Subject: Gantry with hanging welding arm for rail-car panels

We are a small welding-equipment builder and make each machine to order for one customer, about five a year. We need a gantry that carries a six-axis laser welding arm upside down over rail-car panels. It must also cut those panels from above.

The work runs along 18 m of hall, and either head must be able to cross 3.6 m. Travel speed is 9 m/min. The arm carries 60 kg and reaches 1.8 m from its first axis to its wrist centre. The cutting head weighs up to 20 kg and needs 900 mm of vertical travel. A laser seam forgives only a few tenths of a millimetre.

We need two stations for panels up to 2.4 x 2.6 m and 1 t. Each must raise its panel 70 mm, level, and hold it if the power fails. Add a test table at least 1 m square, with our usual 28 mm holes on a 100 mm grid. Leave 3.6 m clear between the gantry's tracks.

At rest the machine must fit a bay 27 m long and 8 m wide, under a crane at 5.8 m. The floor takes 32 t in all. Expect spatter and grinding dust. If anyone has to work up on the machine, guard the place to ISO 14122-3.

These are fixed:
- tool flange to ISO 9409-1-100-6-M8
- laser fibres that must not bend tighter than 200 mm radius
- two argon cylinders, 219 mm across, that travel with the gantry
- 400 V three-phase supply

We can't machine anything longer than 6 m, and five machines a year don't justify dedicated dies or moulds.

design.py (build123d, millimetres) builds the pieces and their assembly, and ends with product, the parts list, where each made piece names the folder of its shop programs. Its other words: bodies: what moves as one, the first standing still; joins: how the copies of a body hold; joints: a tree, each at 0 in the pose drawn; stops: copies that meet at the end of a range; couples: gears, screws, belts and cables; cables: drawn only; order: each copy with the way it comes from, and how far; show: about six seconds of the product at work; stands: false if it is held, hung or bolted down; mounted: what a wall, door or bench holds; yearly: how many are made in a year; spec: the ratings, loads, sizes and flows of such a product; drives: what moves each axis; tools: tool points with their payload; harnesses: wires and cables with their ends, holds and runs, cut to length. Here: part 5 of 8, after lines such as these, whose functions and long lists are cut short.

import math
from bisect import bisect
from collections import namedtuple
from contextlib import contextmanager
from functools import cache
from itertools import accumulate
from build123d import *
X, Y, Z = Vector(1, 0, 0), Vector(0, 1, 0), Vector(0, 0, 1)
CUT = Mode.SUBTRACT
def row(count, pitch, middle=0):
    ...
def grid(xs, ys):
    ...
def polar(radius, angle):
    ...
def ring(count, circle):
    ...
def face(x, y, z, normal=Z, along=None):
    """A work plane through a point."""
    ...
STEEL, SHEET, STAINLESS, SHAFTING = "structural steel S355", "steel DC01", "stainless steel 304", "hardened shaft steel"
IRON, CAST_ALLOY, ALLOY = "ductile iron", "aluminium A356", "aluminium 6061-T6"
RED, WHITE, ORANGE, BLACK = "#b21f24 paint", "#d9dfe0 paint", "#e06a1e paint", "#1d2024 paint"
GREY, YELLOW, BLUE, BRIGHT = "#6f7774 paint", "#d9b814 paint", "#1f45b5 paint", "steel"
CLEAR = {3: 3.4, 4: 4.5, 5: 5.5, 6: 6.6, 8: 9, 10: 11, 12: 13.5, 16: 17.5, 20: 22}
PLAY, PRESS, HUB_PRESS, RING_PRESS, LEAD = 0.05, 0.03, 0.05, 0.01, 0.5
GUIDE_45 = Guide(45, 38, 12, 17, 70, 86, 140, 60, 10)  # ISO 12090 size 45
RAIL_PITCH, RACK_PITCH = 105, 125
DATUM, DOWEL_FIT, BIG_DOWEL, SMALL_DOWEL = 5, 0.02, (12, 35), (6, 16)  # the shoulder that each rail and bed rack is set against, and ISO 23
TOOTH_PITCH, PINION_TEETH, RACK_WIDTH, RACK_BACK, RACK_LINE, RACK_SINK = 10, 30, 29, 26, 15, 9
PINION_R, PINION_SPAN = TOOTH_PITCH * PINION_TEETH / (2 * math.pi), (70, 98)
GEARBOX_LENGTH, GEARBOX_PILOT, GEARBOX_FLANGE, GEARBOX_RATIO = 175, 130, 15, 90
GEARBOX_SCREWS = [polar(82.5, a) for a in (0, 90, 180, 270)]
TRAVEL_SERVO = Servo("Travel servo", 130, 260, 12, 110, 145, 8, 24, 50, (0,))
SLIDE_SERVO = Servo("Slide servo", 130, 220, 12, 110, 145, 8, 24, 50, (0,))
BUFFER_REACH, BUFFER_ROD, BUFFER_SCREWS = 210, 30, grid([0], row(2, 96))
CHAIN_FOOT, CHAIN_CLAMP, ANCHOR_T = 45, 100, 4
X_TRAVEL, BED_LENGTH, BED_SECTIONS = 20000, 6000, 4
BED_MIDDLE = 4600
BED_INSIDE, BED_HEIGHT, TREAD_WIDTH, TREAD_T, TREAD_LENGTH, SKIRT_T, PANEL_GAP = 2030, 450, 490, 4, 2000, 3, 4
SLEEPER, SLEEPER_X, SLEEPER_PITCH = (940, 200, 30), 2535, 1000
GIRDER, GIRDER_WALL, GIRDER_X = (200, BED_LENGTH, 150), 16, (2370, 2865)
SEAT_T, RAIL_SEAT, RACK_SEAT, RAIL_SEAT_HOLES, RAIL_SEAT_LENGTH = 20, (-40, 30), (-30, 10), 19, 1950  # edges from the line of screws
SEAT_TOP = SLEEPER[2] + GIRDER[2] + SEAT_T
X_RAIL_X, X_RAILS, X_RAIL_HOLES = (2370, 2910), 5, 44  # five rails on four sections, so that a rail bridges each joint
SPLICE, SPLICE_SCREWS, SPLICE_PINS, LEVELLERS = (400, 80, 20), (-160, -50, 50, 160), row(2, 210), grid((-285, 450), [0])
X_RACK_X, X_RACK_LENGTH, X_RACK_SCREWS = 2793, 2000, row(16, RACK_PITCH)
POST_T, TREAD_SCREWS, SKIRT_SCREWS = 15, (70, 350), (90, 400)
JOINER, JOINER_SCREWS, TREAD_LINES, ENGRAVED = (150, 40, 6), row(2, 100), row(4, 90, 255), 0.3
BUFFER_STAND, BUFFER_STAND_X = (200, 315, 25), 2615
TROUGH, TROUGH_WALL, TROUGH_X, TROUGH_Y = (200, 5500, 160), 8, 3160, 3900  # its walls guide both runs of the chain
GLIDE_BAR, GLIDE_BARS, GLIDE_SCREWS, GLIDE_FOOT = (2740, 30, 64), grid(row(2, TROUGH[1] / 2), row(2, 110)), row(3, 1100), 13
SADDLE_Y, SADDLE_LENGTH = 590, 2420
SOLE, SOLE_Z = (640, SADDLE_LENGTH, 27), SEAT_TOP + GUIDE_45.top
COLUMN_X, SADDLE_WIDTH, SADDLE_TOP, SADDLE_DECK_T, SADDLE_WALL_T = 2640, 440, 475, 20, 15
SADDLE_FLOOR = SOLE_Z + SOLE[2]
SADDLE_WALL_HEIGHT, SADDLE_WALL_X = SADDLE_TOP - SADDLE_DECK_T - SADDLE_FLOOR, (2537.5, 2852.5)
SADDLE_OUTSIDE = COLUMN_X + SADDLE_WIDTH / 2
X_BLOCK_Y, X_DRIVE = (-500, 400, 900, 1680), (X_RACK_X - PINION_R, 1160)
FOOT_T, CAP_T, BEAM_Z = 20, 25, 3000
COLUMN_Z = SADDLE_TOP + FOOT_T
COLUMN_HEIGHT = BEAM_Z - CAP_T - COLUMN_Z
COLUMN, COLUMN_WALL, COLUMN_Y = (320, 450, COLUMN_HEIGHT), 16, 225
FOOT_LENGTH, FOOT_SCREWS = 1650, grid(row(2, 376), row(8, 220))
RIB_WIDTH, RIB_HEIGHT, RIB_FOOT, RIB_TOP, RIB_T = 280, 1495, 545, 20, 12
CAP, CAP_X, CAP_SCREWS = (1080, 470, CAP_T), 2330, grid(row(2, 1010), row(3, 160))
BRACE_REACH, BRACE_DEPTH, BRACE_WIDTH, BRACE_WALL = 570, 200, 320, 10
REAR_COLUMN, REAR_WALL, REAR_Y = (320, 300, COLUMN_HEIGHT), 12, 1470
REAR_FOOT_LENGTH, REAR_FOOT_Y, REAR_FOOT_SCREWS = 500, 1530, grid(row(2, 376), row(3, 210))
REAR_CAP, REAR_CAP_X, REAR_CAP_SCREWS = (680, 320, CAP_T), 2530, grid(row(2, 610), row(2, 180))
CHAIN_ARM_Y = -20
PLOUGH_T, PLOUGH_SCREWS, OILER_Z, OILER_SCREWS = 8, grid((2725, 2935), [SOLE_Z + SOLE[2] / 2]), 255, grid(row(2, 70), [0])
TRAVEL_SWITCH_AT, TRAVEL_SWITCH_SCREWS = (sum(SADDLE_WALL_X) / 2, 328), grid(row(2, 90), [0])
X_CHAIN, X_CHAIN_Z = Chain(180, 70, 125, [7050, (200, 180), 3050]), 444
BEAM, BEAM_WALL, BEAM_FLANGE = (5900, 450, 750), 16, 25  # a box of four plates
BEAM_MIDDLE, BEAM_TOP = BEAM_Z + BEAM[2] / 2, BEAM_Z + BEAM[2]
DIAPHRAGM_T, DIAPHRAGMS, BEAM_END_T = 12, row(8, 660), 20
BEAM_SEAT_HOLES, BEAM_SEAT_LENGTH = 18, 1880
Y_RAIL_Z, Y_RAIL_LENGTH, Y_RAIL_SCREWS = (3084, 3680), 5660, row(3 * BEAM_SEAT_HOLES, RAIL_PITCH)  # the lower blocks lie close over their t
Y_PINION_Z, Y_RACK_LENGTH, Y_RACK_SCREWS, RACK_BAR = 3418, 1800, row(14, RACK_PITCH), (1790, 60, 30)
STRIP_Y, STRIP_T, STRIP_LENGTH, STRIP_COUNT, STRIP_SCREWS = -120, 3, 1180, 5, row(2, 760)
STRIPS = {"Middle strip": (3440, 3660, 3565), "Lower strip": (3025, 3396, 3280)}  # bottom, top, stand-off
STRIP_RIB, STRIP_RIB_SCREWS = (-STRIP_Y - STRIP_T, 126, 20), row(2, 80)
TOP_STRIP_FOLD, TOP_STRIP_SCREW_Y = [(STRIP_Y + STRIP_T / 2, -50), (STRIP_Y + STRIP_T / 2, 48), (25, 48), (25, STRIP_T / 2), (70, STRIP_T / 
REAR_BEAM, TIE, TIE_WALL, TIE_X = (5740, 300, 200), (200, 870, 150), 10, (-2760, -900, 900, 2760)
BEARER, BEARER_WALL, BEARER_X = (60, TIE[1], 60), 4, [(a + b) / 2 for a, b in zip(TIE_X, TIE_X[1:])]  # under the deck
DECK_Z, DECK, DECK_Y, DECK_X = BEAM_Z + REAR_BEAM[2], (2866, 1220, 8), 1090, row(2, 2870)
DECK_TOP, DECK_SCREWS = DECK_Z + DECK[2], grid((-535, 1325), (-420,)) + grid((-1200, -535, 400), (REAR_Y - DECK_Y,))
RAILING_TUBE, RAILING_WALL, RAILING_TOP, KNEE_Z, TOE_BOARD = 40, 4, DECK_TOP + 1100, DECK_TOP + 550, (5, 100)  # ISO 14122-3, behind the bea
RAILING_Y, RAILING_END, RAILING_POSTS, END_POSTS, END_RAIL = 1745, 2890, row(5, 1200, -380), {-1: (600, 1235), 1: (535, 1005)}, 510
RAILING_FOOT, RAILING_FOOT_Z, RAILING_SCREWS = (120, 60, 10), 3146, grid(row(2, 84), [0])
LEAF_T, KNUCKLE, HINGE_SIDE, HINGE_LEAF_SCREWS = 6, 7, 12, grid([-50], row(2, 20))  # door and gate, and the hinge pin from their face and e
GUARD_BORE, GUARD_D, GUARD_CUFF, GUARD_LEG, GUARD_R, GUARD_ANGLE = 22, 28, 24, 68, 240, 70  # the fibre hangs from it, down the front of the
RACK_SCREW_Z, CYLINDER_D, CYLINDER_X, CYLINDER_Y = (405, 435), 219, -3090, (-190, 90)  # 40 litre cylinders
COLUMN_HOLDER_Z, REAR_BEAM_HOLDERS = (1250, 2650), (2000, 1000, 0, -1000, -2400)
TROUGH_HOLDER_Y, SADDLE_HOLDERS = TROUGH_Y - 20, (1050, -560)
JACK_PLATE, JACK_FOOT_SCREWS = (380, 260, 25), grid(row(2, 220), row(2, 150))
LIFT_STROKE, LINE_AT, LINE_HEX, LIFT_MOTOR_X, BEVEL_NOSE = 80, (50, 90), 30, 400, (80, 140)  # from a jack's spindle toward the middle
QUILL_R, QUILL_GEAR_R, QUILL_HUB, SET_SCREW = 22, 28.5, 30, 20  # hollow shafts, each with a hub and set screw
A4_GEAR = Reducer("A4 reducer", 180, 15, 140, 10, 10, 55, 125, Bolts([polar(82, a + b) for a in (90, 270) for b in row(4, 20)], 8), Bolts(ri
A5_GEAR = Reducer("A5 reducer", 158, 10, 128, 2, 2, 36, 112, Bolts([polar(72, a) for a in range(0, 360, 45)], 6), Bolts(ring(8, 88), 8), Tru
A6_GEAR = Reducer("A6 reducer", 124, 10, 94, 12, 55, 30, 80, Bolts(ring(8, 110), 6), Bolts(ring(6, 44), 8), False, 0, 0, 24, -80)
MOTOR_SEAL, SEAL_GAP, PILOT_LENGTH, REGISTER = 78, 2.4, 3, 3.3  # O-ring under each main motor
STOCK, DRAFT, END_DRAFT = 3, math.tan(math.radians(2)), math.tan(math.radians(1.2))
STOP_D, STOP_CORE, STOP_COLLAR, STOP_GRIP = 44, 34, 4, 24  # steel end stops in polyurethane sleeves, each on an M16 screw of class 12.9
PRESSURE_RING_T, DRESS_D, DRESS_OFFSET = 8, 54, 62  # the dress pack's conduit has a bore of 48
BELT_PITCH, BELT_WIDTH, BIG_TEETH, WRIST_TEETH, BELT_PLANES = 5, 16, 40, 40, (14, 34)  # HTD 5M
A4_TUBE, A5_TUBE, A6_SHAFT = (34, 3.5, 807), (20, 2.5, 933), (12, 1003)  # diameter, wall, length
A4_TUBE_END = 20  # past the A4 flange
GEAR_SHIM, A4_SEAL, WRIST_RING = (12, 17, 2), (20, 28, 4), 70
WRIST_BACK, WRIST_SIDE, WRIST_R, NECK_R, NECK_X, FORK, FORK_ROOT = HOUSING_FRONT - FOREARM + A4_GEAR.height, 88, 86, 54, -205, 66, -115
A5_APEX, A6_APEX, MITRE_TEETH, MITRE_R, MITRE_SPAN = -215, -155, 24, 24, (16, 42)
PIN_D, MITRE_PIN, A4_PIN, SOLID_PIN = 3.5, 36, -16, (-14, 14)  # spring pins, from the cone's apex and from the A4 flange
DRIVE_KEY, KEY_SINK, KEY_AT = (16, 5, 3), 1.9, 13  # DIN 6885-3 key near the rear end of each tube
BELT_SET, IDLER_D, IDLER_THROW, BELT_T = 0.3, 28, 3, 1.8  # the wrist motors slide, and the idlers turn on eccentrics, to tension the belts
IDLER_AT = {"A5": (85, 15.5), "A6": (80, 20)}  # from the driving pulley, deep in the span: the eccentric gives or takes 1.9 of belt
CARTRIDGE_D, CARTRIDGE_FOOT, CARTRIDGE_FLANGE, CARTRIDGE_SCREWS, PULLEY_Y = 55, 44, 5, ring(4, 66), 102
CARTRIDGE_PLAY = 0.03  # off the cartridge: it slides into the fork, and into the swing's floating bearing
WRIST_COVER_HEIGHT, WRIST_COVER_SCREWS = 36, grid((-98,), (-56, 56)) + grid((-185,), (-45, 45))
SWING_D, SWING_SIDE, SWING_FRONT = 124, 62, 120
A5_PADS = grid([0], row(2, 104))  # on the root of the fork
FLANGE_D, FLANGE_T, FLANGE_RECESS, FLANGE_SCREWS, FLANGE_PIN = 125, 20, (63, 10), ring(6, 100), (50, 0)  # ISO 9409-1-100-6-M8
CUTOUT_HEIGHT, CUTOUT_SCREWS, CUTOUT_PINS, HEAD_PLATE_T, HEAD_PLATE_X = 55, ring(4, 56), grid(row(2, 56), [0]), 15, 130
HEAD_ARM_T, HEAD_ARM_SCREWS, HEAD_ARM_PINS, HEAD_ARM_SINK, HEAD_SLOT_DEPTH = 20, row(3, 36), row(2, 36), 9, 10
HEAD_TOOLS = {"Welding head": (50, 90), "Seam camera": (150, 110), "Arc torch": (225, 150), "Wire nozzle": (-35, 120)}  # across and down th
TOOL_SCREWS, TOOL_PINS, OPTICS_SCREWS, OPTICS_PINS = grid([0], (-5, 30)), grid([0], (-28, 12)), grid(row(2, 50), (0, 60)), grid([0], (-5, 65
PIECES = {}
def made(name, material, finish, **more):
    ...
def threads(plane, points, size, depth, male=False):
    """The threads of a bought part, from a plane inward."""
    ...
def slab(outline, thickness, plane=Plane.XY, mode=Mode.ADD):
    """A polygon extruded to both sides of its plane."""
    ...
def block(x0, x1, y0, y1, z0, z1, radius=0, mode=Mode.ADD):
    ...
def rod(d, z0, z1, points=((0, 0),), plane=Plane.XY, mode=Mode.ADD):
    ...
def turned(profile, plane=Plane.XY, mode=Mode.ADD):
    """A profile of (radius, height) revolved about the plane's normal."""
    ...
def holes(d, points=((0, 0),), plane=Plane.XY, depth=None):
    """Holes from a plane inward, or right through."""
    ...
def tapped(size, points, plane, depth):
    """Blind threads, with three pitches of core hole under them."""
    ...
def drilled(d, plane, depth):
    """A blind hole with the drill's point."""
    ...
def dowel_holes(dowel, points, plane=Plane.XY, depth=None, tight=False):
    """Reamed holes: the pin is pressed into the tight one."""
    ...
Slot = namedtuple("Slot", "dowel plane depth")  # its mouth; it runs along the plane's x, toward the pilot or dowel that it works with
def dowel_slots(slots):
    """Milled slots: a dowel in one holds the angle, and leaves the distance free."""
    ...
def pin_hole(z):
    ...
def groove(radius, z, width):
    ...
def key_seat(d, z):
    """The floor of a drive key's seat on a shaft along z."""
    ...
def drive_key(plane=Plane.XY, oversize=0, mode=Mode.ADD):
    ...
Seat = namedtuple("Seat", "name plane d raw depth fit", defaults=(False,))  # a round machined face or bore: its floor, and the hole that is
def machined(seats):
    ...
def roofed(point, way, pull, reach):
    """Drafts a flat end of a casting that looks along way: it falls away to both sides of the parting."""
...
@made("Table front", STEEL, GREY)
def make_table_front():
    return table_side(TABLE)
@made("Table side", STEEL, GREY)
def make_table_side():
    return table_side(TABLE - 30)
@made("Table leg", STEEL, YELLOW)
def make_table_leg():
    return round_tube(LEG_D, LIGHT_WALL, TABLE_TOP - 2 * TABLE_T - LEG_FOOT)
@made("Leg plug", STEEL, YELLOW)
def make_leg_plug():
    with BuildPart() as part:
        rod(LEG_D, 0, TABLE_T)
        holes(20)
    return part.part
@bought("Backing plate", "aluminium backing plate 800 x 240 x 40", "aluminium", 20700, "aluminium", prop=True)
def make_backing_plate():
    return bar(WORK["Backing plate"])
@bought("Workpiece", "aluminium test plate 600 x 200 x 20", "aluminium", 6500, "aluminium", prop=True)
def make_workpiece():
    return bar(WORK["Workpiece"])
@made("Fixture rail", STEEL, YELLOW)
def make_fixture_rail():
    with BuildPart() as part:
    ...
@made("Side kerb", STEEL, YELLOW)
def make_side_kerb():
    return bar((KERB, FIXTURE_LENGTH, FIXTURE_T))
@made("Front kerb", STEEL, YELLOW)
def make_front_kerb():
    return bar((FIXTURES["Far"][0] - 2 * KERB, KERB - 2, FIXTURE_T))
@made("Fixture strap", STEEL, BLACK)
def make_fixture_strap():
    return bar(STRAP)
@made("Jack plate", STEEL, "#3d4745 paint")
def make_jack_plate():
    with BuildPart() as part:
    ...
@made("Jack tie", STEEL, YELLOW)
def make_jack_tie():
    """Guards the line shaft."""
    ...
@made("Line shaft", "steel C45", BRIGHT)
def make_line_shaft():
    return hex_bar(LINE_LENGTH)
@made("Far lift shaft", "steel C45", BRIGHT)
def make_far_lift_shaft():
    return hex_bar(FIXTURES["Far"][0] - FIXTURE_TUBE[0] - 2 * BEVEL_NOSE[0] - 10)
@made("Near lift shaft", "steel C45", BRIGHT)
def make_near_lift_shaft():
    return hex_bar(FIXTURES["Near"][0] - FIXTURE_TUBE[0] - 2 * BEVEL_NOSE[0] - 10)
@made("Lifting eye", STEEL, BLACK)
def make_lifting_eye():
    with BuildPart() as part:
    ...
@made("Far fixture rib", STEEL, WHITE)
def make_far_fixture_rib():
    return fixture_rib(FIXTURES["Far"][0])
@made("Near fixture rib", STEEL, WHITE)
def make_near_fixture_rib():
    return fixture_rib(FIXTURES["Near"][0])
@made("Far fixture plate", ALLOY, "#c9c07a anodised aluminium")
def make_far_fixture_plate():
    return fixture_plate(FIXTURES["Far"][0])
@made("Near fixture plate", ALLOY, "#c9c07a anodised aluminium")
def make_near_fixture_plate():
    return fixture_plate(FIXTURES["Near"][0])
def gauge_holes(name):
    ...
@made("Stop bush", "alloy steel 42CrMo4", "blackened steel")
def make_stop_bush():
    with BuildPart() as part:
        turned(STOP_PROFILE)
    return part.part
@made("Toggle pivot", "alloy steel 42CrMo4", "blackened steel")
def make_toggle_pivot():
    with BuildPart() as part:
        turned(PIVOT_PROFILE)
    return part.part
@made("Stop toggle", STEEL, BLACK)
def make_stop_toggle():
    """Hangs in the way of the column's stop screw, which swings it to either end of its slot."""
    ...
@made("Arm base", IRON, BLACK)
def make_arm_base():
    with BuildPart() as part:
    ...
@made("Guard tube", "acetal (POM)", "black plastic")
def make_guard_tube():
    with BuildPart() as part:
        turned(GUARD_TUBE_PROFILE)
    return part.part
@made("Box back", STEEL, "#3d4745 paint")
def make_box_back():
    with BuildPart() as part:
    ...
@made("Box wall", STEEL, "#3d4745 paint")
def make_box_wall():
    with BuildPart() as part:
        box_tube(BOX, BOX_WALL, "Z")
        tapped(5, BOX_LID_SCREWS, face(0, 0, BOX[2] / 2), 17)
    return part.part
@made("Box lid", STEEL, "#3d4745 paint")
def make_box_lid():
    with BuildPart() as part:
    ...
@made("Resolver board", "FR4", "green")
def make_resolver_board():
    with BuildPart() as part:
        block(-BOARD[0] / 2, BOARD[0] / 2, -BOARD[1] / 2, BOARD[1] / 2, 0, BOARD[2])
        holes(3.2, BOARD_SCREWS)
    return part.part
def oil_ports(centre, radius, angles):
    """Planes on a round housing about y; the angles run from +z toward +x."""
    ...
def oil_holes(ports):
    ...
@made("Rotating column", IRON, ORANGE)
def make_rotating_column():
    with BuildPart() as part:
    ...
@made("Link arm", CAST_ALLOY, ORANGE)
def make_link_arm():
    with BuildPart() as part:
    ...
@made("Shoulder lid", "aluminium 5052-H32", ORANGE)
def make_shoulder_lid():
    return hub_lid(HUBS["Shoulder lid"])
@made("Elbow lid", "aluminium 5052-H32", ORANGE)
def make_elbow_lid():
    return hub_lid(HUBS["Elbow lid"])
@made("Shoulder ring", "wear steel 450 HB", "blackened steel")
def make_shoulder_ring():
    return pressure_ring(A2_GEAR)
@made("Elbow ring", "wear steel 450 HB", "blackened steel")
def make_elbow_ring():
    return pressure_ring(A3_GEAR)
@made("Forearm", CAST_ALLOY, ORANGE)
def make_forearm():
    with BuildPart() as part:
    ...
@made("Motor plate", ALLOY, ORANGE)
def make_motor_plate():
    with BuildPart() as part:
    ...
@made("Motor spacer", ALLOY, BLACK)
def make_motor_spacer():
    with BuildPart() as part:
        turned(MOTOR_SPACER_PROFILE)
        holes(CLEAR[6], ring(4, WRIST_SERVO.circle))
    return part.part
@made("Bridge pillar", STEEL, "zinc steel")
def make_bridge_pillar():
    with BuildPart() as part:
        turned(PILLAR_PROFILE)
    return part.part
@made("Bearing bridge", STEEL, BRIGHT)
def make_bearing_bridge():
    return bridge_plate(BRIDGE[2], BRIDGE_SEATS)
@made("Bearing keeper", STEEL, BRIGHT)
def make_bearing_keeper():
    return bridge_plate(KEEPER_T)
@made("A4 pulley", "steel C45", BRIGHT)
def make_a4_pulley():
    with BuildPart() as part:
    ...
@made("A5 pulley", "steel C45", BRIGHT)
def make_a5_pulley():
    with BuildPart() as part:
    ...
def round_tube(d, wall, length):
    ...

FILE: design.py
A4_KEY, A5_KEY = key_seat(A4_TUBE[0], KEY_AT), key_seat(A5_TUBE[0], A5_TUBE[2] - KEY_AT)


@made("A4 shaft", "steel C45", BRIGHT)
def make_a4_shaft():
    with BuildPart() as part:
        add(round_tube(*A4_TUBE))
        pin_hole(A4_TUBE[2] - A4_TUBE_END + A4_PIN)
        drive_key(A4_KEY, mode=CUT)
    return part.part


@made("A5 shaft", "steel C45", BRIGHT)
def make_a5_shaft():
    with BuildPart() as part:
        add(round_tube(*A5_TUBE))
        pin_hole(MITRE_PIN)
        drive_key(A5_KEY, mode=CUT)
    return part.part


NOSE_FRONT, NOSE_BORE, NOSE_SEAT = A5_APEX - A6_APEX + MITRE_SPAN[1] + GEAR_SHIM[2], (A5_TUBE[0] - HUB_PRESS) / 2, (BEARINGS["6901"][1] - RING_PRESS) / 2
NOSE_PROFILE = [(NOSE_SEAT + LEAD, NOSE_FRONT), (14.5, NOSE_FRONT), (14.5, MITRE_SPAN[0]), (NOSE_BORE + LEAD, MITRE_SPAN[0]), (NOSE_BORE, MITRE_SPAN[0] - LEAD),
                (NOSE_BORE, NOSE_FRONT + 6), (NOSE_SEAT, NOSE_FRONT + 6), (NOSE_SEAT, NOSE_FRONT + LEAD)]


@made("Shaft nose", "steel C45", BRIGHT)
def make_shaft_nose():
    """On the A5 tube: it holds the ball bearing that locates the A6 pinion, and the seal behind it."""
    with BuildPart() as part:
        turned(NOSE_PROFILE)
    return part.part


@made("A6 shaft", SHAFTING, BRIGHT)
def make_a6_shaft():
    with BuildPart() as part:
        rod(A6_SHAFT[0], 0, A6_SHAFT[1])
        pin_hole(MITRE_PIN - MITRE_SPAN[0])
    return part.part


# ---------------------------------------------------------------- wrist: A4 is its x axis, A5 its y axis
def wrist_outline(plane, inset=0):
    """The fork seen along A5: two circles and their tangents."""
    big, small = WRIST_R - inset, NECK_R - inset
    angle = 90 + math.degrees(math.asin((big - small) / -NECK_X))
    (x0, y0), (x1, y1) = polar(big, angle), polar(small, angle)
    with BuildSketch(plane) as sketch:
        with BuildLine():
            ThreePointArc((x0, -y0), (big, 0), (x0, y0))
            Line((x0, y0), (NECK_X + x1, y1))
            ThreePointArc((NECK_X + x1, y1), (NECK_X - small, 0), (NECK_X + x1, -y1))
            Line((NECK_X + x1, -y1), (x0, -y0))
        make_face()
    return sketch.sketch


CARTRIDGES = {"A5 cross shaft": face(A5_APEX, 0, 0, Y), "A6 cross shaft": face(A6_APEX, 0, 0, -Y), "A6 axle": face(0, 0, 0, -Y)}
IDLERS = {axis: face(*CARTRIDGES[f"{axis} cross shaft"].from_local_coords((*spot, WRIST_SIDE)), CARTRIDGES[f"{axis} cross shaft"].z_dir) for axis, spot in IDLER_AT.items()}  # on the belts' backs
WRIST_SLOPE = math.degrees(math.asin((WRIST_R - NECK_R) / -NECK_X))
WRIST_OIL, SWING_OIL = oil_ports((-160, 0, 0), 64.5, (-WRIST_SLOPE, 180 + WRIST_SLOPE)), oil_ports((45, 0, 0), SWING_D / 2 + LEAD, (0, 180))  # filler and drain of each oil bath
WRIST_SEATS = [
    Seat("A4 face", face(WRIST_BACK - 3, 0, 0, -X), 160, 56, STOCK + 4),
    Seat("A4 register", face(WRIST_BACK, 0, 0, -X), A4_GEAR.output, 56, 3, True),
    Seat("O-ring seat", face(WRIST_BACK + SEAL_GAP, 0, 0, -X), WRIST_RING + 6, 56, SEAL_GAP),
    *[Seat("side face", face(-85, way.Y * WRIST_SIDE, 0, way), 360, 0, STOCK) for way in (Y, -Y)],
    Seat("A5 reducer bore", face(0, FORK - 1, 0, Y), A5_GEAR.body, 0, WRIST_SIDE - FORK + 1, True),
    *[Seat("cartridge bore", plane.offset(FORK - 8), CARTRIDGE_D, 0, WRIST_SIDE - FORK + 8, True) for plane in CARTRIDGES.values()],
]


@cache
def wrist_skin():
    side = WRIST_SIDE + STOCK
    with BuildPart() as part:
        loft([wrist_outline(Plane.XZ.offset(y), inset) for y, inset in ((-side, 0), (0, -DRAFT * side), (side, 0))], ruled=True)
        cast_round([(72, -4 - STOCK), (72, 20), (66, 28), (48, 70)], face(WRIST_BACK, 0, 0, X, Z), Y)
    return part.part


@cache
def wrist_rooms():
    with BuildPart() as gears:
        block(WRIST_BACK + 26, FORK_ROOT - 10, -FORK, FORK, -36, 36, 6)
        barrel(60, -110, 40, face(WRIST_BACK, 0, 0, X, Z), Y)
    with BuildPart() as fork:
        block(FORK_ROOT, WRIST_R + 20, -FORK, FORK, -WRIST_R - 20, WRIST_R + 20, 8)
        for way in (X, Z, -Z):
            roofed(way * (WRIST_R + 19), way, Y, 150)
    return gears.part, fork.part

@made("Wrist housing", CAST_ALLOY, ORANGE)
def make_wrist_housing():
    with BuildPart() as part:
        add(wrist_skin())
        add(wrist_rooms(), mode=CUT)
        machined(WRIST_SEATS)
        tapped(8, A4_GEAR.output_bolts.points, face(WRIST_BACK, 0, 0, -X), 16)
        tapped(6, A5_GEAR.case_bolts.points, face(0, WRIST_SIDE, 0, Y), 13)
        for plane in CARTRIDGES.values():
            tapped(4, CARTRIDGE_SCREWS, plane.offset(WRIST_SIDE), 9)
        for plane in IDLERS.values():
            tapped(6, [(IDLER_THROW, 0)], plane, 14)
        tapped(5, A5_PADS, face(FORK_ROOT, 0, 0, X), 10)
        oil_holes(WRIST_OIL)
        gauge_holes("Wrist housing")
        for way in (Y, -Y):
            tapped(5, WRIST_COVER_SCREWS, face(0, way.Y * WRIST_SIDE, 0, way), 12)
    return part.part


@made("Wrist cover", "PA12", ORANGE)
def make_wrist_cover():
    top = WRIST_COVER_HEIGHT
    with BuildPart() as part:
        extrude(wrist_outline(Plane.XY), top)
        fillet(part.edges().group_by(Axis.Z)[-1], 16)
        with BuildPart(mode=CUT) as room:
            extrude(wrist_outline(Plane.XY, 3), top - 3)
            fillet(room.edges().group_by(Axis.Z)[-1], 13)
        rod(18, 0, top - 6, WRIST_COVER_SCREWS)
        rod(15, 0, top - 2.5, WRIST_COVER_SCREWS)
        holes(CLEAR[5], WRIST_COVER_SCREWS)
        rod(10, 10, top, WRIST_COVER_SCREWS, mode=CUT)
    return part.part


CARTRIDGE_TOP = WRIST_SIDE + CARTRIDGE_FLANGE - CARTRIDGE_FOOT
RING_SEAT, CARTRIDGE_R = (BEARINGS["6001"][1] - RING_PRESS) / 2, (CARTRIDGE_D - CARTRIDGE_PLAY) / 2
RING_GROOVE = (26, 32, 2.65)  # for a 52 x 2 O-ring
CARTRIDGE_PROFILE = [(RING_SEAT + LEAD, 0), (CARTRIDGE_R - LEAD, 0), (CARTRIDGE_R, LEAD), (CARTRIDGE_R, CARTRIDGE_TOP - CARTRIDGE_FLANGE), (38, CARTRIDGE_TOP - CARTRIDGE_FLANGE), (38, CARTRIDGE_TOP),
                     (RING_SEAT + LEAD, CARTRIDGE_TOP), (RING_SEAT, CARTRIDGE_TOP - LEAD), (RING_SEAT, CARTRIDGE_TOP - 8), (12, CARTRIDGE_TOP - 8), (12, 8), (RING_SEAT, 8), (RING_SEAT, LEAD)]


@made("Bearing cartridge", "steel C45", BRIGHT)
def make_bearing_cartridge():
    with BuildPart() as part:
        turned(CARTRIDGE_PROFILE)
        groove(*RING_GROOVE)
        holes(CLEAR[4], CARTRIDGE_SCREWS)
    return part.part


@made("Cross shaft", SHAFTING, BRIGHT)
def make_cross_shaft():
    with BuildPart() as part:
        rod(12, 0, PULLEY_Y + BELT_WIDTH - MITRE_SPAN[0])
        pin_hole(MITRE_PIN - MITRE_SPAN[0])
    return part.part


SWING_SEATS = [
    Seat("A5 face", face(0, SWING_SIDE + 2, 0, Y), SWING_D + 10, 0, STOCK + 3),
    Seat("A5 register", face(0, SWING_SIDE, 0, Y), A5_GEAR.output, 0, 2, True),
    Seat("bearing face", face(0, -SWING_SIDE - 2, 0, -Y), SWING_D + 10, 0, STOCK + 3),
    Seat("seal bore", face(0, -8, 0, -Y), 68, 0, SWING_SIDE - 6, True),
    Seat("bearing bore", face(0, 7 - SWING_SIDE, 0, -Y), BEARINGS["6811"][1] - RING_PRESS, 68, BEARINGS["6811"][2], True),
    Seat("A6 face", face(SWING_FRONT, 0, 0, X), SWING_D + 10, 84, STOCK + 3),
    Seat("A6 register", face(SWING_FRONT - A6_GEAR.spigot - 1, 0, 0, X), A6_GEAR.body, 84, A6_GEAR.spigot + 1, True),
]


@cache
def swing_skin():
    with BuildPart() as part:
        barrel(SWING_D + 4, -SWING_SIDE - 3 - STOCK, SWING_SIDE + 3 + STOCK, face(0, 0, 0, Y), Z)
        barrel(SWING_D, 0, SWING_FRONT + STOCK + 1, face(0, 0, 0, X), Z)
    return part.part


@cache
def swing_room():
    with BuildPart() as part:
        cast_round([(32, -41), (38, -34), (38, 52), (44.5, 60), (44.5, SWING_FRONT + 90)], face(0, 0, 0, X), Z)
    return part.part


@made("Swing housing", CAST_ALLOY, ORANGE)
def make_swing_housing():
    with BuildPart() as part:
        add(swing_skin())
        add(swing_room(), mode=CUT)
        machined(SWING_SEATS)
        tapped(8, A5_GEAR.output_bolts.points, face(0, SWING_SIDE, 0, Y), 15)
        tapped(6, A6_GEAR.case_bolts.points, face(SWING_FRONT, 0, 0, X), 13)
        oil_holes(SWING_OIL)
        gauge_holes("Swing housing")
    return part.part


FLANGE_PROFILE = [(12, 0), (A6_GEAR.output / 2, 0), (A6_GEAR.output / 2, LEAD - 3), (A6_GEAR.output / 2 + LEAD, -3), (FLANGE_D / 2 - 1, -3), (FLANGE_D / 2, -2), (FLANGE_D / 2, FLANGE_T - 1), (FLANGE_D / 2 - 1, FLANGE_T),
                  (FLANGE_RECESS[0] / 2 + LEAD, FLANGE_T), (FLANGE_RECESS[0] / 2, FLANGE_T - LEAD), (FLANGE_RECESS[0] / 2, FLANGE_T - FLANGE_RECESS[1]), (12, FLANGE_T - FLANGE_RECESS[1])]


@made("Tool flange", "alloy steel 42CrMo4", "blackened steel")
def make_tool_flange():
    with BuildPart() as part:
        turned(FLANGE_PROFILE)
        holes(CLEAR[8], A6_GEAR.output_bolts.points)
        holes(8, FLANGE_SCREWS)
        holes(8, [FLANGE_PIN])
        gauge_holes("Tool flange")
    return part.part


# ---------------------------------------------------------------- welding head mount
HEAD_ARM_SLOTS = [Slot(SMALL_DOWEL, face(*CUTOUT_PINS[1], -HEAD_ARM_T / 2, -Z), HEAD_SLOT_DEPTH)]


@made("Head arm", ALLOY, "aluminium")
def make_head_arm():
    with BuildPart() as part:
        slab([(-45, -25), (-25, -45), (HEAD_PLATE_X, -50), (HEAD_PLATE_X, 50), (-25, 45), (-45, 25)], HEAD_ARM_T)
        holes(CLEAR[8], CUTOUT_SCREWS)
        dowel_holes(SMALL_DOWEL, CUTOUT_PINS[:1])
        dowel_slots(HEAD_ARM_SLOTS)
        tapped(8, grid(HEAD_ARM_SCREWS, [0]), face(HEAD_PLATE_X, 0, 0, X), 22)
        for y in HEAD_ARM_PINS:
            drilled(SMALL_DOWEL[0] - DOWEL_FIT, face(HEAD_PLATE_X, y, 0, X), 12)
    return part.part


HEAD_ARM_Z = CUTOUT_HEIGHT + HEAD_ARM_T / 2
HEAD_MOUNTS = {name: (OPTICS_SCREWS, OPTICS_PINS) if name == "Welding head" else (TOOL_SCREWS, TOOL_PINS) for name in HEAD_TOOLS}
HEAD_PLATE_SEATS = [Seat("counterbore", face(x, HEAD_ARM_Z, HEAD_PLATE_T / 2 - HEAD_ARM_SINK), 15, 0, HEAD_ARM_SINK) for x in HEAD_ARM_SCREWS]
HEAD_PLATE_SLOTS = [Slot(SMALL_DOWEL, face(HEAD_ARM_PINS[1], HEAD_ARM_Z, HEAD_PLATE_T / 2), HEAD_PLATE_T + LEAD)]
HEAD_PLATE_SLOTS += [Slot(SMALL_DOWEL, face(x, y + HEAD_MOUNTS[name][1][0][1], HEAD_PLATE_T / 2, Z, Y), HEAD_SLOT_DEPTH) for name, (x, y) in HEAD_TOOLS.items()]


@made("Head plate", ALLOY, "aluminium")
def make_head_plate():
    with BuildPart() as part:
        slab([(-58, 30), (170, 30), (250, 100), (250, 195), (170, 195), (130, 170), (-58, 170)], HEAD_PLATE_T)
        machined(HEAD_PLATE_SEATS)
        holes(CLEAR[8], grid(HEAD_ARM_SCREWS, [HEAD_ARM_Z]))
        dowel_holes(SMALL_DOWEL, [(HEAD_ARM_PINS[0], HEAD_ARM_Z)])
        dowel_slots(HEAD_PLATE_SLOTS)
        for name, (bolts, pins) in HEAD_MOUNTS.items():
            holes(CLEAR[6], bolts, face(*HEAD_TOOLS[name], 0))
            dowel_holes(SMALL_DOWEL, pins[1:], face(*HEAD_TOOLS[name], 0))
    return part.part


# ---------------------------------------------------------------- assembly book: places, bodies, joins and order are entered together
PLACES, BODIES, JOINS, ORDER, JOINTS, COUPLES, DRIVES, STOPS, HOLDS, MOTORS = {}, {"beds": []}, [], [], [], [], [], [], {}, {}
bench, DRESS_HOLDS = {"body": "beds", "steps": ORDER}, {}


def on_body(name):
    bench["body"] = name


def at(x, y, z, normal=Z, along=None):
    return face(x, y, z, normal, along).location


def way_of(place, local=Z):
    return (place * Pos(local)).position - place.position


def enter(piece, place, body=None):
    PLACES.setdefault(piece, []).append(place)
    name = f"{piece}-{len(PLACES[piece])}"
    BODIES.setdefault(body or bench["body"], []).append(name)
    return name


def step(copies, way, travel):
    bench["steps"].append({"put": copies, "from": way, "travel": travel})


def fit(piece, place, way=Z, travel=400, body=None, **joins):
    """Puts one copy, coming from way, and joins it: weld=[...], press=[...]."""
    name = enter(piece, place, body)
    step([name], way, travel)
    JOINS.extend([name, other, kind] for kind, others in joins.items() for other in others)
    return name


def fit_all(piece, places, way=Z, travel=400, **joins):
    names = [enter(piece, place) for place in places]
    step(names, way, travel)
    JOINS.extend([name, other, kind] for name in names for kind, others in joins.items() for other in others)
    return names


def led_in(*moves):
    """The last step takes these straight moves, from its place outward."""
    bench["steps"][-1] = {"put": bench["steps"][-1]["put"], "path": list(moves)}


def laid_round(piece, place):
    name = enter(piece, place)
    bench["steps"].append({"put": [name], "in_place": "wound"})  # an endless belt is only laid round its loose pulleys
    return name


def fit_unit(parts, place, way, travel=400):
    """The parts of one bought unit, each on its body."""
    names = [enter(piece, place, body) for piece, body in parts]
    step(names, way, travel)
    return names


@contextmanager
def group(name, way, travel):
    outer, bench["steps"] = bench["steps"], []
    yield
    outer += [{"group": name, "steps": bench["steps"]}, {"put": ["@" + name], "from": way, "travel": travel}]
    bench["steps"] = outer

def screws(size, length, place, points, button=False, body=None, room=250):
    """Screws whose heads bear on the XY plane of place."""
    piece = f"{'Button screw' if button else 'Screw'} M{size}x{length}"
    PIECES[piece] = {"bought": f"{'ISO7380' if button else 'ISO4762'} M{size}x{length}", "finish": "zinc steel" if button else "blackened steel"}
    step([enter(piece, place * Pos(*p), body) for p in points], way_of(place), length + room)


def shut_in_screws(size, length, place, points, lift):
    """Screws of a ring that come in from the side before they are driven."""
    for point in points:
        screws(size, length, place, [point])
        led_in(way_of(place, Z * lift), way_of(place, Vector(*point).normalized() * 300))


def dowels(size, place, points, sunk, into):
    """Pins that are pressed so far under the XY plane of place."""
    piece = "Dowel {}x{}".format(*size)
    PIECES[piece] = {"bought": "ISO2338 {}x{}".format(*size), "finish": BRIGHT}
    fit_all(piece, [place * Pos(*p, -sunk) for p in points], way_of(place), 200, press=into)


def shaft_seal(size, place, way, seat, body=None):
    piece = "Shaft seal {}x{}x{}".format(*size)
    PIECES[piece] = {"bought": "radial lip seal {} x {} x {}".format(*size), "material": "rubber NBR", "finish": "black rubber"}
    fit(piece, place, way, 100, body, press=[seat])


def spacer_ring(size, place, way, body, travel=100):
    piece = "Spacer ring {}x{}x{}".format(*size)
    PIECES[piece] = {"bought": "ground steel spacer ring {} x {} x {}".format(*size), "material": "steel", "finish": BRIGHT}
    fit(piece, place, way, travel, body)


def bearing(number, place, outer, inner, way, travel=100):
    """outer, inner: the body and the seat of each ring."""
    for which in ("outer", "inner"):
        PIECES[f"Bearing {number} {which}"] = {"bought": f"sealed ball bearing {number}-2RS", "finish": BRIGHT, "material": "bearing steel"}
    rings = fit_unit([(f"Bearing {number} outer", outer[0]), (f"Bearing {number} inner", inner[0])], place, way, travel)
    JOINS.extend([ring_copy, seat, "press"] for ring_copy, (_, seat) in zip(rings, (outer, inner)) if seat)
    return rings


def holder(key, place, bore, rise=30, twin=False):
    piece = f"{'Twin' if twin else 'Cable'} holder {bore}x{rise}"
    stud, length, _ = holder_foot(rise)
    PIECES[piece] = {"bought": f"rubber-lined hinged cable clamp {bore}{f' and {DRESS_D}' * twin} mm on a {rise} mm steel stem, M{stud} stud", "finish": "blackened steel", "material": "steel",
                     "threads": threads(Plane.XY, [(0, 0)], stud, length, male=True)}
    HOLDS[key] = {"by": fit(piece, place, way_of(place), 60), "at": (place * Pos(0, 0, rise)).position, "along": way_of(place, X)}
    if twin:
        DRESS_HOLDS[key] = (bench["body"], place * Pos(0, DRESS_OFFSET, rise))


def o_ring(bore, place, way, cord=3):
    """A ring that is squeezed by a fifth against the XY plane of place."""
    PIECES[f"O-ring {bore}x{cord}"] = {"bought": f"ORING {bore}x{cord}", "material": "rubber NBR", "finish": "black rubber"}
    return fit(f"O-ring {bore}x{cord}", place * Pos(0, 0, 0.4 * cord), way, 100)


def end_stop(place, screw):
    bush = fit("Stop bush", place, way_of(place), 100)
    screws(16, screw, place * Pos(0, 0, STOP_GRIP), [(0, 0)])
    return fit("Stop sleeve", place, way_of(place), 100, press=[bush])


def spring_pins(place, span, hub, shaft, body):
    """Along x through a hub and its shaft; a tube has a short one from each side. span: the radii between which they lie."""
    places = [at(way * span[0], 0, 0, way * X) for way in ((1, -1) if span[0] > 0 else (1,))]
    piece = f"Spring pin {span[1] - span[0]:g}"
    PIECES[piece] = {"bought": f"slotted spring pin {PIN_D} x {span[1] - span[0]:g} to ISO 8752", "finish": "blackened steel", "material": "spring steel"}
    for local in places:
        fit(piece, place * local, way_of(place * local), 40, body, press=[hub, shaft])


def hinge(name, on, moves, place, **more):
    JOINTS.append({"name": name, "type": "hinge", "on": on, "moves": moves, "at": place.position, "axis": way_of(place), **more})


def hang(name, piece, places, reach, screw, shut):
    """A door or gate on its hinges; shut: the two copies that meet when it is closed."""
    for place in places:
        pair = fit_unit([(piece, "portal"), (f"{piece} leaf", name)], place, way_of(place, Y), 100)
        screws(6, screw, place * at(0, 5 - HINGE_SIDE, 0, Y), hinge_screws(reach), body="portal", room=150)
        screws(6, 12, place * at(KNUCKLE - LEAF_T, 0, 0, -X), HINGE_LEAF_SCREWS, body=name, room=150)
    hinge(name, "portal", name, places[0] * Rot(180, 0, 0), range=[0, 90], holds_by="hand")
    STOPS.extend([{"joint": name, "at": 0, "between": shut}, {"joint": name, "at": 90, "between": pair[::-1]}])


def servo(key, size, place, rotor_body, into, screw):
    """A motor with its four screws; its keyed shaft is pressed into the copy named."""
    feedback = "resolver" if len(size.sockets) == 2 else "encoder"
    parts = [(f"{size.name} stator", None), (f"{size.name} rotor", rotor_body), (f"{size.name} brake", None), (f"{size.name} {feedback}", None)]
    stator, rotor, *_ = fit_unit(parts, place, way_of(place, -Z), 500)
    screws(size.screw, screw, place * at(0, 0, -size.flange, -Z), ring(4, size.circle))
    if into:
        JOINS.append([rotor, into, "press"])
    MOTORS[key] = (stator, size, place)
    return [stator, rotor]


def rack_drive(key, axis, place, rack_copy, rack_side, travel):
    """Gearbox, pinion and motor of a linear axis; rack_side points from the pinion to the rack."""
    carrier, pinion_body, rotor_body = bench["body"], f"{key} pinion", f"{key} rotor"
    with group(f"{key} gearbox", way_of(place, -Z), 900):
        _, output, sun = fit_unit([("Gearbox case", None), ("Gearbox carrier", pinion_body), ("Gearbox sun", rotor_body)], place, Z)
        pinion = fit("Pinion", place, way_of(place), 100, pinion_body, press=[output])
        fit("Pinion washer", place * Pos(0, 0, PINION_SPAN[1]), way_of(place), 100, pinion_body)
        screws(12, 30, place * Pos(0, 0, PINION_SPAN[1] + 3), [(0, 0)], body=pinion_body)
    screws(10, 40, place * at(0, 0, -GEARBOX_FLANGE, -Z), GEARBOX_SCREWS)
    motor = servo(key, TRAVEL_SERVO if axis == "X" else SLIDE_SERVO, place * Pos(0, 0, -GEARBOX_LENGTH), rotor_body, sun, 25)
    hinge(pinion_body, carrier, pinion_body, place)
    hinge(rotor_body, carrier, rotor_body, place)
    sense = -round(way_of(place).cross(rack_side).dot(travel))
    COUPLES.append({"follows": pinion_body, "drive": axis, "ratio": sense * 360 / (TOOTH_PITCH * PINION_TEETH), "between": [pinion, rack_copy], "unit": True})
    COUPLES.append({"follows": rotor_body, "drive": pinion_body, "ratio": GEARBOX_RATIO, "between": [sun, output], "unit": True})
    DRIVES.append({"joint": axis, "by": motor, "rated": 8000 if axis == "X" else 5000, "peak": 16000 if axis == "X" else 10000, "speed": 167, "brake": True})


def flat(side, x, y, z):
    """A level plate whose x runs outward on that side of the machine."""
    return at(side * x, y, z, side * Z, side * X)


def across(side, x, y, z):
    """An upright plate across the beds, its x outward."""
    return at(side * x, y, z, -side * Y, side * X)


def lengthwise(x, y, z, way=1):
    """An upright plate along the beds."""
    return at(x, y, z, way * X, way * Y)


def end_buffer(place):
    name = fit("Buffer", place, way_of(place, -Z))
    screws(10, 30, place * at(0, 0, -12, -Z), BUFFER_SCREWS)
    return name


def on_jack_plate(name, parts, place, way):
    """A jack, bevel box or gear motor on its floor plate."""
    with group(name, way, 200):
        fit("Jack plate", place * Pos(0, 0, JACK_PLATE[2] / 2))
        names = fit_unit(parts, place, Z)
        screws(12, 35, place * Pos(0, 0, JACK_PLATE[2] + 15), JACK_FOOT_SCREWS)
    return names


def set_screws(places, body):
    """One in the hub of each hollow shaft, on a flat of the hexagon bar."""
    for place in places:
        screws(6, 12, place * SET_SEAT.offset(LINE_HEX / 2 + 12 - QUILL_R).location, [(0, 0)], body=body, room=450)


def chain(piece, size, place, key=None, bore=0):
    if key:
        anchor, under = place * Pos(fixed_end(size)), "beds" if bench["body"] == "portal" else "portal"
        fit(f"{piece} anchor", anchor, Z, 200, under)
        screws(6, 12, anchor * Pos(0, 0, ANCHOR_T), anchor_screws(size), body=under)
    name = fit(piece, place, Z)
    bench["steps"][-1] = {"put": [name], "in_place": "opened"}
    screws(6, 16, place * Pos(0, 0, 6 - size.height / 2), chain_screws(size))
    if key:
        holder(key, place * at(CHAIN_CLAMP, 0, -size.height / 2, Z, -X), bore, size.height // 2)
    return name


SIDES = {-1: "left", 1: "right"}
BUNDLE = {"supply": 43, "arm feed": 48, "tower": 34, "base feed": 36, "ram feed": 30, "cutting": GUARD_BORE, "drive": 23, "lights": 15, "far lights": 13, "pair": 14, "thin": 7, "arm": 33, "conduit": 49, "forearm": 25, "wrist": 21, "motor": 17}
FEED_CLAMP = (BUNDLE["arm feed"], 31)  # bore and rise, on the beam and up the right column

# ---------------------------------------------------------------- beds
x_racks, x_stands, girders = {}, {}, {}
GIRDER_Z, RAIL_SEAT_Y = SLEEPER[2] + GIRDER[2] / 2, row(3 * BED_SECTIONS, RAIL_SEAT_HOLES * RAIL_PITCH, BED_MIDDLE)
for side in SIDES:
    for number, middle in enumerate(row(BED_SECTIONS, BED_LENGTH, BED_MIDDLE), 1):
        bed = Pos(0, middle, 0) * Rot(0, 0, 90 - 90 * side)
        stations = row(BED_LENGTH // SLEEPER_PITCH, SLEEPER_PITCH, middle)
        with group(f"{SIDES[side]} bed {number}", Z, 600):
            sleepers = fit_all("Sleeper", [flat(side, SLEEPER_X, y, SLEEPER[2] / 2) for y in stations])
            for x, rail_x, turn in zip(GIRDER_X, X_RAIL_X, (0, 180)):
                girder = girders[side, x, number] = fit("Bed girder", bed * Pos(x, 0, GIRDER_Z) * Rot(0, 0, turn), weld=sleepers)
                fit_all("Rail seat", [at(side * rail_x, y, SEAT_TOP - SEAT_T, Z, -side * Y) for y in RAIL_SEAT_Y if abs(y - middle) < BED_LENGTH / 2], weld=[girder])
            fit_all("Rack seat", [bed * at(X_RACK_X + RACK_LINE, y, SEAT_TOP - SEAT_T, Z, Y) for y in row(3, X_RACK_LENGTH)], weld=[girder])
            posts = fit_all("Cover post", [across(side, BED_INSIDE, y, 0) for y in stations])
            JOINS += [[post, sleeper, "weld"] for post, sleeper in zip(posts, sleepers)]
            if number in (1, BED_SECTIONS):
                end, k = (-1, 0) if number == 1 else (1, -1)
                x_stands[side, end] = BED_MIDDLE + end * ((X_TRAVEL + SADDLE_LENGTH) / 2 + BUFFER_REACH)
                fit("Buffer stand", across(side, BUFFER_STAND_X, x_stands[side, end] - end * BUFFER_STAND[2] / 2, SLEEPER[2]), weld=[sleepers[k]])
        fit_all("Levelling screw", [Pos(side * (SLEEPER_X + x), y, 40) for y in stations for x, _ in LEVELLERS], Z, 250)  # the section is levelled on them, then anchored and grouted
        for y in row(3, X_RACK_LENGTH, middle):
            name = fit("X rack", at(side * X_RACK_X, y, SEAT_TOP, Z, side * Y))
            if abs(y - X_DRIVE[1]) < X_RACK_LENGTH / 2:
                x_racks[side] = name
        screws(8, 35, bed * Pos(X_RACK_X + RACK_LINE, 0, SEAT_TOP + RACK_WIDTH - RACK_SINK), [(0, y + v) for y in row(3, X_RACK_LENGTH) for v in X_RACK_SCREWS])
    for number, y in enumerate(row(BED_SECTIONS - 1, BED_LENGTH, BED_MIDDLE), 1):
        for x, way in zip(GIRDER_X, (1, -1)):
            splice = lengthwise(side * (x + way * (GIRDER[0] / 2 + SPLICE[2])), y, GIRDER_Z, side * way)
            name = fit("Splice plate", splice * Pos(0, 0, -SPLICE[2] / 2))
            screws(16, 35, splice, grid(SPLICE_SCREWS, [0]), room=150)
            dowels(BIG_DOWEL, splice, grid(SPLICE_PINS, [0]), BIG_DOWEL[1], [name])
            JOINS += [[pin, girders[side, x, number + (side * way * u > 0)], "press"] for pin, u in zip(bench["steps"][-1]["put"], SPLICE_PINS)]
    for y in row(X_RAILS, X_RAIL_HOLES * RAIL_PITCH, BED_MIDDLE):
        fit_all("X rail", [at(side * x, y, SEAT_TOP, Z, Y) for x in X_RAIL_X])
        led_in(Z * 150, side * X * 900)
        screws(12, 40, Pos(0, y, SEAT_TOP + GUIDE_45.height - GUIDE_45.sink), grid([side * x for x in X_RAIL_X], row(X_RAIL_HOLES, RAIL_PITCH)), room=80)
troughs = [fit("Chain trough", at(TROUGH_X, y, 0, Z, Y)) for y in row(BED_SECTIONS, TROUGH[1], TROUGH_Y)]
for k, y in enumerate((TROUGH_HOLDER_Y - TROUGH[1], TROUGH_HOLDER_Y)):
    holder(f"trough {k}", at(TROUGH_X, y, TROUGH_WALL, Z, Y), BUNDLE["supply"], X_CHAIN.height // 2)
    trough_floor = PLACES["Chain trough"][k] * Pos(0, 0, TROUGH_WALL)
    fit_all("Glide bar", [trough_floor * Pos(*p) for p in GLIDE_BARS])
    screws(8, 20, trough_floor * Pos(0, 0, GLIDE_FOOT), [(x + u, v) for x, v in GLIDE_BARS for u in GLIDE_SCREWS])

# ---------------------------------------------------------------- saddles and columns
soles, rib_faces = {}, {}
on_body("portal")
for side, word in SIDES.items():
    fit_all("Guide block 45", [at(side * x, y, SEAT_TOP, Z, Y) for x, y in grid(X_RAIL_X, X_BLOCK_Y)], -Y, 9300)
    with group(f"{word} saddle", side * X, 1000):
        soles[side] = fit("Saddle sole", flat(side, COLUMN_X, SADDLE_Y, SOLE_Z + SOLE[2] / 2))
        walls = fit_all("Saddle wall", [lengthwise(side * x, SADDLE_Y, SADDLE_FLOOR) for x in SADDLE_WALL_X], weld=[soles[side]])
        ribs = [across(side, sum(SADDLE_WALL_X) / 2, y, SADDLE_FLOOR + SADDLE_WALL_HEIGHT / 2) for y in (*row(2, SADDLE_LENGTH - SADDLE_WALL_T, SADDLE_Y), 10, 440, REAR_Y - 60)]
        fit_all("Saddle rib", ribs, weld=walls)
        fit("Saddle deck", flat(side, COLUMN_X, SADDLE_Y, SADDLE_TOP - SADDLE_DECK_T / 2), weld=walls)
        if side > 0:
            fit("Chain arm", Pos(TROUGH_X, CHAIN_ARM_Y, X_CHAIN_Z - X_CHAIN.height / 2 - 10), X, weld=walls[1:])
    screws(10, 40, Pos(0, 0, SADDLE_FLOOR), [(side * x + u, y + v) for x, y in grid(X_RAIL_X, X_BLOCK_Y) for u, v in block_screws(GUIDE_45)])
    for end in (-1, 1):
        y = SADDLE_Y + end * (SADDLE_LENGTH / 2 + PLOUGH_T)
        fit("Plough", across(side, 0, y - end * PLOUGH_T / 2, 0))
        screws(8, 25, at(0, y, 0, end * Y), [(side * x, -end * z) for x, z in PLOUGH_SCREWS])
    oiler = at(side * X_RACK_X, y, OILER_Z, Y, -X)
    fit("Rack oiler", oiler)
    screws(6, 12, oiler * Pos(0, 0, 4), OILER_SCREWS)
    rack_drive(f"X {word}", "X", at(side * X_DRIVE[0], X_DRIVE[1], SADDLE_FLOOR, -Z, side * Y), x_racks[side], side * X, Y)
    inside, under_cap = COLUMN_X - COLUMN[0] / 2, BEAM_Z - CAP_T
    with group(f"{word} column", Z, 600):
        foot = fit("Column foot", flat(side, COLUMN_X, COLUMN_Y, SADDLE_TOP + FOOT_T / 2))
        column = fit("Column", Pos(side * COLUMN_X, COLUMN_Y, COLUMN_Z + COLUMN_HEIGHT / 2), weld=[foot])
        for way in (-1, 1):
            root = COLUMN_Y + way * COLUMN[1] / 2
            cheeks = fit_all("Buttress cheek", [lengthwise(x, root, COLUMN_Z, way) for x in row(2, RIB_WIDTH - 25, side * COLUMN_X)], way * Y, weld=[column, foot])
            normal = Vector(0, way * math.cos(RIB_SLOPE), math.sin(RIB_SLOPE))
            rib_faces[side, way] = at(side * COLUMN_X, root + way * RIB_FOOT, COLUMN_Z, normal, -way * X) * Pos(0, 0, RIB_T)
            fit("Buttress face", rib_faces[side, way] * Pos(0, 0, -RIB_T / 2), normal, weld=cheeks)
            fit("Buttress cap", Pos(side * COLUMN_X, root + way * (RIB_TOP / 2 - 2), COLUMN_Z + RIB_HEIGHT + 4), Z, 1100, weld=[column])
        cap = fit("Column cap", flat(side, CAP_X, COLUMN_Y, BEAM_Z - CAP_T / 2), weld=[column])
        fit_all("Knee web", [across(-side, -inside, y, under_cap) for y in row(2, BRACE_WIDTH - 70, COLUMN_Y)], -Z - side * X, weld=[column, cap])
        offset = BRACE_REACH / 2 - BRACE_DEPTH / 2 / math.sqrt(2)
        fit("Knee brace", at(side * (inside - offset), COLUMN_Y, under_cap - offset, Z - side * X, -Z - side * X), -Z - side * X, weld=[column, cap])
    screws(16, 40, Pos(side * COLUMN_X, COLUMN_Y, COLUMN_Z), FOOT_SCREWS)
    with group(f"{word} rear column", Z, 600):
        foot = fit("Rear foot", flat(side, COLUMN_X, REAR_FOOT_Y, SADDLE_TOP + FOOT_T / 2))
        column = fit("Rear column", at(side * COLUMN_X, REAR_Y, COLUMN_Z + COLUMN_HEIGHT / 2, Z, side * X), weld=[foot])
        fit_all("Rear gusset", [lengthwise(x, REAR_Y + REAR_COLUMN[1] / 2, COLUMN_Z) for x in row(2, 250, side * COLUMN_X)], Y, weld=[column, foot])
        cap = fit("Rear cap", flat(side, REAR_CAP_X, REAR_Y, BEAM_Z - CAP_T / 2), weld=[column])
        fit("Knee web", across(-side, -inside, REAR_Y, under_cap), -Z - side * X, weld=[column, cap])
    screws(16, 40, Pos(side * COLUMN_X, REAR_FOOT_Y, COLUMN_Z), REAR_FOOT_SCREWS)
    for k, z in enumerate(COLUMN_HOLDER_Z):
        holder(f"{word} column {k}", at(side * (COLUMN_X + COLUMN[0] / 2), REAR_Y, z, side * X, Z), *((BUNDLE["drive"],) if side < 0 else FEED_CLAMP))
    for k, y in enumerate(SADDLE_HOLDERS):
        holder(f"{word} saddle {k}", at(side * SADDLE_OUTSIDE, y, RACK_SCREW_Z[1], side * X), BUNDLE["thin" if side > 0 else "pair"], 70)
TRAVEL_SWITCHES = [at(-TRAVEL_SWITCH_AT[0], SADDLE_Y + end * SADDLE_LENGTH / 2, TRAVEL_SWITCH_AT[1], end * Y) for end in (-1, 1)]
for place in TRAVEL_SWITCHES:
    fit("Travel switch", place, way_of(place))
    screws(6, 16, place * Pos(0, 0, 5), TRAVEL_SWITCH_SCREWS)

on_body("beds")
x_buffers = {}
for (side, end), y in x_stands.items():
    x_buffers[side, end] = end_buffer(at(side * BUFFER_STAND_X, y, SLEEPER[2] + BUFFER_HEIGHT, -end * Y, Z))
for side in SIDES:
    run, count = Pos(0, BED_MIDDLE, 0) * Rot(0, 0, 90 - 90 * side) * Pos(BED_INSIDE, 0, 0), BED_SECTIONS * BED_LENGTH
    stations = row(count // SLEEPER_PITCH, SLEEPER_PITCH)
    seams = row(len(stations) - 1, SLEEPER_PITCH)
    fit_all("Bed skirt", [run * Pos(0, y, 0) for y in stations], -side * X)
    screws(6, 12, run * at(0, 0, 0, -X, -Y), grid(stations, SKIRT_SCREWS), button=True)
    fit_all("Skirt joiner", [run * lengthwise(SKIRT_T + JOINER[2] / 2, y, SKIRT_SCREWS[1]) for y in seams])
    led_in(side * X * 40, Z * 200)
    screws(6, 12, run * at(0, 0, 0, -X, -Y), [(y + u, SKIRT_SCREWS[1]) for y in seams for u in JOINER_SCREWS], button=True)
    treads = sorted((run * Pos(0, y, BED_HEIGHT) for y in row(count // TREAD_LENGTH, TREAD_LENGTH)), key=lambda place: abs(place.position.Y - SADDLE_Y))
    for place in treads[:2]:  # these two slide in under the saddle's deck
        fit("Tread cover", place, math.copysign(1, place.position.Y - SADDLE_Y) * Y, TREAD_LENGTH)
    fit_all("Tread cover", treads[2:])
    screws(6, 12, run * Pos(0, 0, BED_HEIGHT), grid(TREAD_SCREWS, stations), button=True)

# ---------------------------------------------------------------- beam
on_body("portal")
Y_RACK_Z = Y_PINION_Z + PINION_R
with group("beam", Z, 900):
    sole = fit("Beam sole", Pos(0, COLUMN_Y, BEAM_Z + BEAM_FLANGE / 2))
    beam = fit("Beam web", at(0, BEAM_WALL / 2, BEAM_MIDDLE, -Y), weld=[sole])
    top = fit("Beam top", Pos(0, COLUMN_Y, BEAM_TOP - BEAM_FLANGE / 2), weld=[beam])
    fit_all("Diaphragm", [lengthwise(x, COLUMN_Y, BEAM_MIDDLE) for x in DIAPHRAGMS], Y, 500, weld=[sole, beam, top])  # welded from the open back
    ends = fit_all("Beam end", [lengthwise(side * (BEAM[0] - BEAM_END_T) / 2, COLUMN_Y, BEAM_MIDDLE) for side in SIDES], Y, 500, weld=[sole, beam, top])
    beam_back = fit("Beam web", at(0, BEAM[1] - BEAM_WALL / 2, BEAM_MIDDLE, -Y), Y, weld=[sole, top, *ends])
    fit_all("Beam seat", [at(x, 0, z, -Y) for x, z in grid(row(3, BEAM_SEAT_HOLES * RAIL_PITCH), Y_RAIL_Z)], -Y, weld=[beam])
    fit_all("Rack bar", [Pos(x, -RACK_BAR[1] / 2, Y_RACK_Z + RACK_LINE) for x in row(3, Y_RACK_LENGTH)], -Y, weld=[beam])
    strip_posts = [x + u for x in row(STRIP_COUNT, STRIP_LENGTH) for u in STRIP_SCREWS]
    fit_all("Strip rib", [lengthwise(x, -STRIP_RIB[0] / 2, z) for x in strip_posts for _, _, z in STRIPS.values()], -Y, weld=[beam])
    ties = fit_all("Beam tie", [Pos(x, TIE_Y, DECK_Z - TIE[2] / 2) for x in TIE_X], Y, weld=[beam_back])
    bearers = fit_all("Deck bearer", [Pos(x, TIE_Y, DECK_Z - BEARER[2] / 2) for x in BEARER_X], Y, weld=[beam_back])
    fit("Rear beam", Pos(0, REAR_Y, BEAM_Z + REAR_BEAM[2] / 2), Y, weld=ties + bearers)
for side in SIDES:
    screws(16, 45, at(side * CAP_X, COLUMN_Y, BEAM_Z - CAP_T, -Z), CAP_SCREWS)
    screws(12, 40, at(side * REAR_CAP_X, REAR_Y, BEAM_Z - CAP_T, -Z), REAR_CAP_SCREWS)
fit_all("Y rail", [at(0, -SEAT_T, z, -Y) for z in Y_RAIL_Z], -Y)
screws(12, 40, at(0, GUIDE_45.sink - GUIDE_45.height - SEAT_T, 0, -Y), grid(Y_RAIL_SCREWS, Y_RAIL_Z))
y_racks = [fit("Y rack", at(x, -RACK_BAR[1], Y_RACK_Z, -Y, -X), -Y) for x in row(3, Y_RACK_LENGTH)]
screws(8, 35, at(0, RACK_SINK - RACK_WIDTH - RACK_BAR[1], Y_RACK_Z + RACK_LINE, -Y), [(x + u, 0) for x in row(3, Y_RACK_LENGTH) for u in Y_RACK_SCREWS])
fit_all("Top strip", [Pos(x, 0, BEAM_TOP) for x in row(STRIP_COUNT, STRIP_LENGTH)])
screws(6, 12, Pos(0, TOP_STRIP_SCREW_Y, BEAM_TOP + STRIP_T), grid(strip_posts, [0]), button=True)
fit_all("Deck plate", [flat(side, DECK_X[1], DECK_Y, DECK_Z + DECK[2] / 2) for side in SIDES], Z, 600)
screws(8, 20, Pos(0, DECK_Y, DECK_TOP), [(side * (DECK_X[1] + x), y) for side in SIDES for x, y in DECK_SCREWS], button=True)


def end_post(piece, side, y):
    foot = fit("Railing foot", lengthwise(side * (RAILING_END - (RAILING_TUBE + RAILING_FOOT[2]) / 2), y, RAILING_FOOT_Z))
    return fit(piece, Pos(side * RAILING_END, y, POST_MIDDLE), side * X, weld=[foot])


def end_post_screws(side):
    screws(10, 20, at(side * (RAILING_END - RAILING_TUBE / 2), 0, RAILING_FOOT_Z, side * X), [(y + u, 0) for y in END_POSTS[side] for u, _ in RAILING_SCREWS])


RAIL_Z, TOE_Z, TOE_IN, REAR_FACE = RAILING_TOP - RAILING_TUBE / 2, DECK_TOP + 5 + TOE_BOARD[1] / 2, (RAILING_TUBE + TOE_BOARD[0]) / 2, REAR_Y + REAR_BEAM[1] / 2
with group("railing", Y, 800):
    top = fit("Long rail", Pos(RAILING_RIGHT - LONG_RAIL / 2, RAILING_Y, RAIL_Z))
    posts = fit_all("Railing post", [Pos(x, RAILING_Y, POST_MIDDLE) for x in RAILING_POSTS], -Z, weld=[top])
    for x, post in zip(RAILING_POSTS, posts):
        stub = fit("Railing stub", Pos(x, REAR_FACE + RAILING_FOOT[2] + STUB_LENGTH / 2, RAILING_FOOT_Z), -Y, weld=[post])
        fit("Railing foot", at(x, REAR_FACE + RAILING_FOOT[2] / 2, RAILING_FOOT_Z, Y), -Y, weld=[stub])
    knee = fit("Long rail", Pos(RAILING_RIGHT - LONG_RAIL / 2, RAILING_Y + RAILING_TUBE, KNEE_Z), Y, weld=posts)
    toe = fit("Long toe board", Pos(RAILING_RIGHT - (LONG_RAIL - RAILING_TUBE) / 2, RAILING_Y - TOE_IN, TOE_Z), -Y, weld=posts)
    corner = RAILING_Y - (RAILING_TUBE + END_RAIL) / 2
    rails = [fit("End rail", Pos(-RAILING_END, corner, RAIL_Z), -Y, weld=[top]), fit("End rail", Pos(-RAILING_END, corner + RAILING_TUBE, KNEE_Z), -Y, weld=[knee]),
             fit("End toe board", Pos(TOE_IN - RAILING_END, corner - TOE_BOARD[0], TOE_Z), -Y, weld=[toe])]
    with group("hinge post", -Y, 400):
        post = end_post("Gate post", -1, END_POSTS[-1][1])
    JOINS += [[post, name, "weld"] for name in rails]
led_in(-X * 20, Y * 800)
with group("gate post", -X, 400):
    gate_post = end_post("Gate post", -1, END_POSTS[-1][0])
screws(10, 20, at(0, REAR_FACE + RAILING_FOOT[2], RAILING_FOOT_Z, Y), [(x + u, 0) for x in RAILING_POSTS for u, _ in RAILING_SCREWS])
end_post_screws(-1)
gate_x = RAILING_TUBE / 2 - RAILING_END
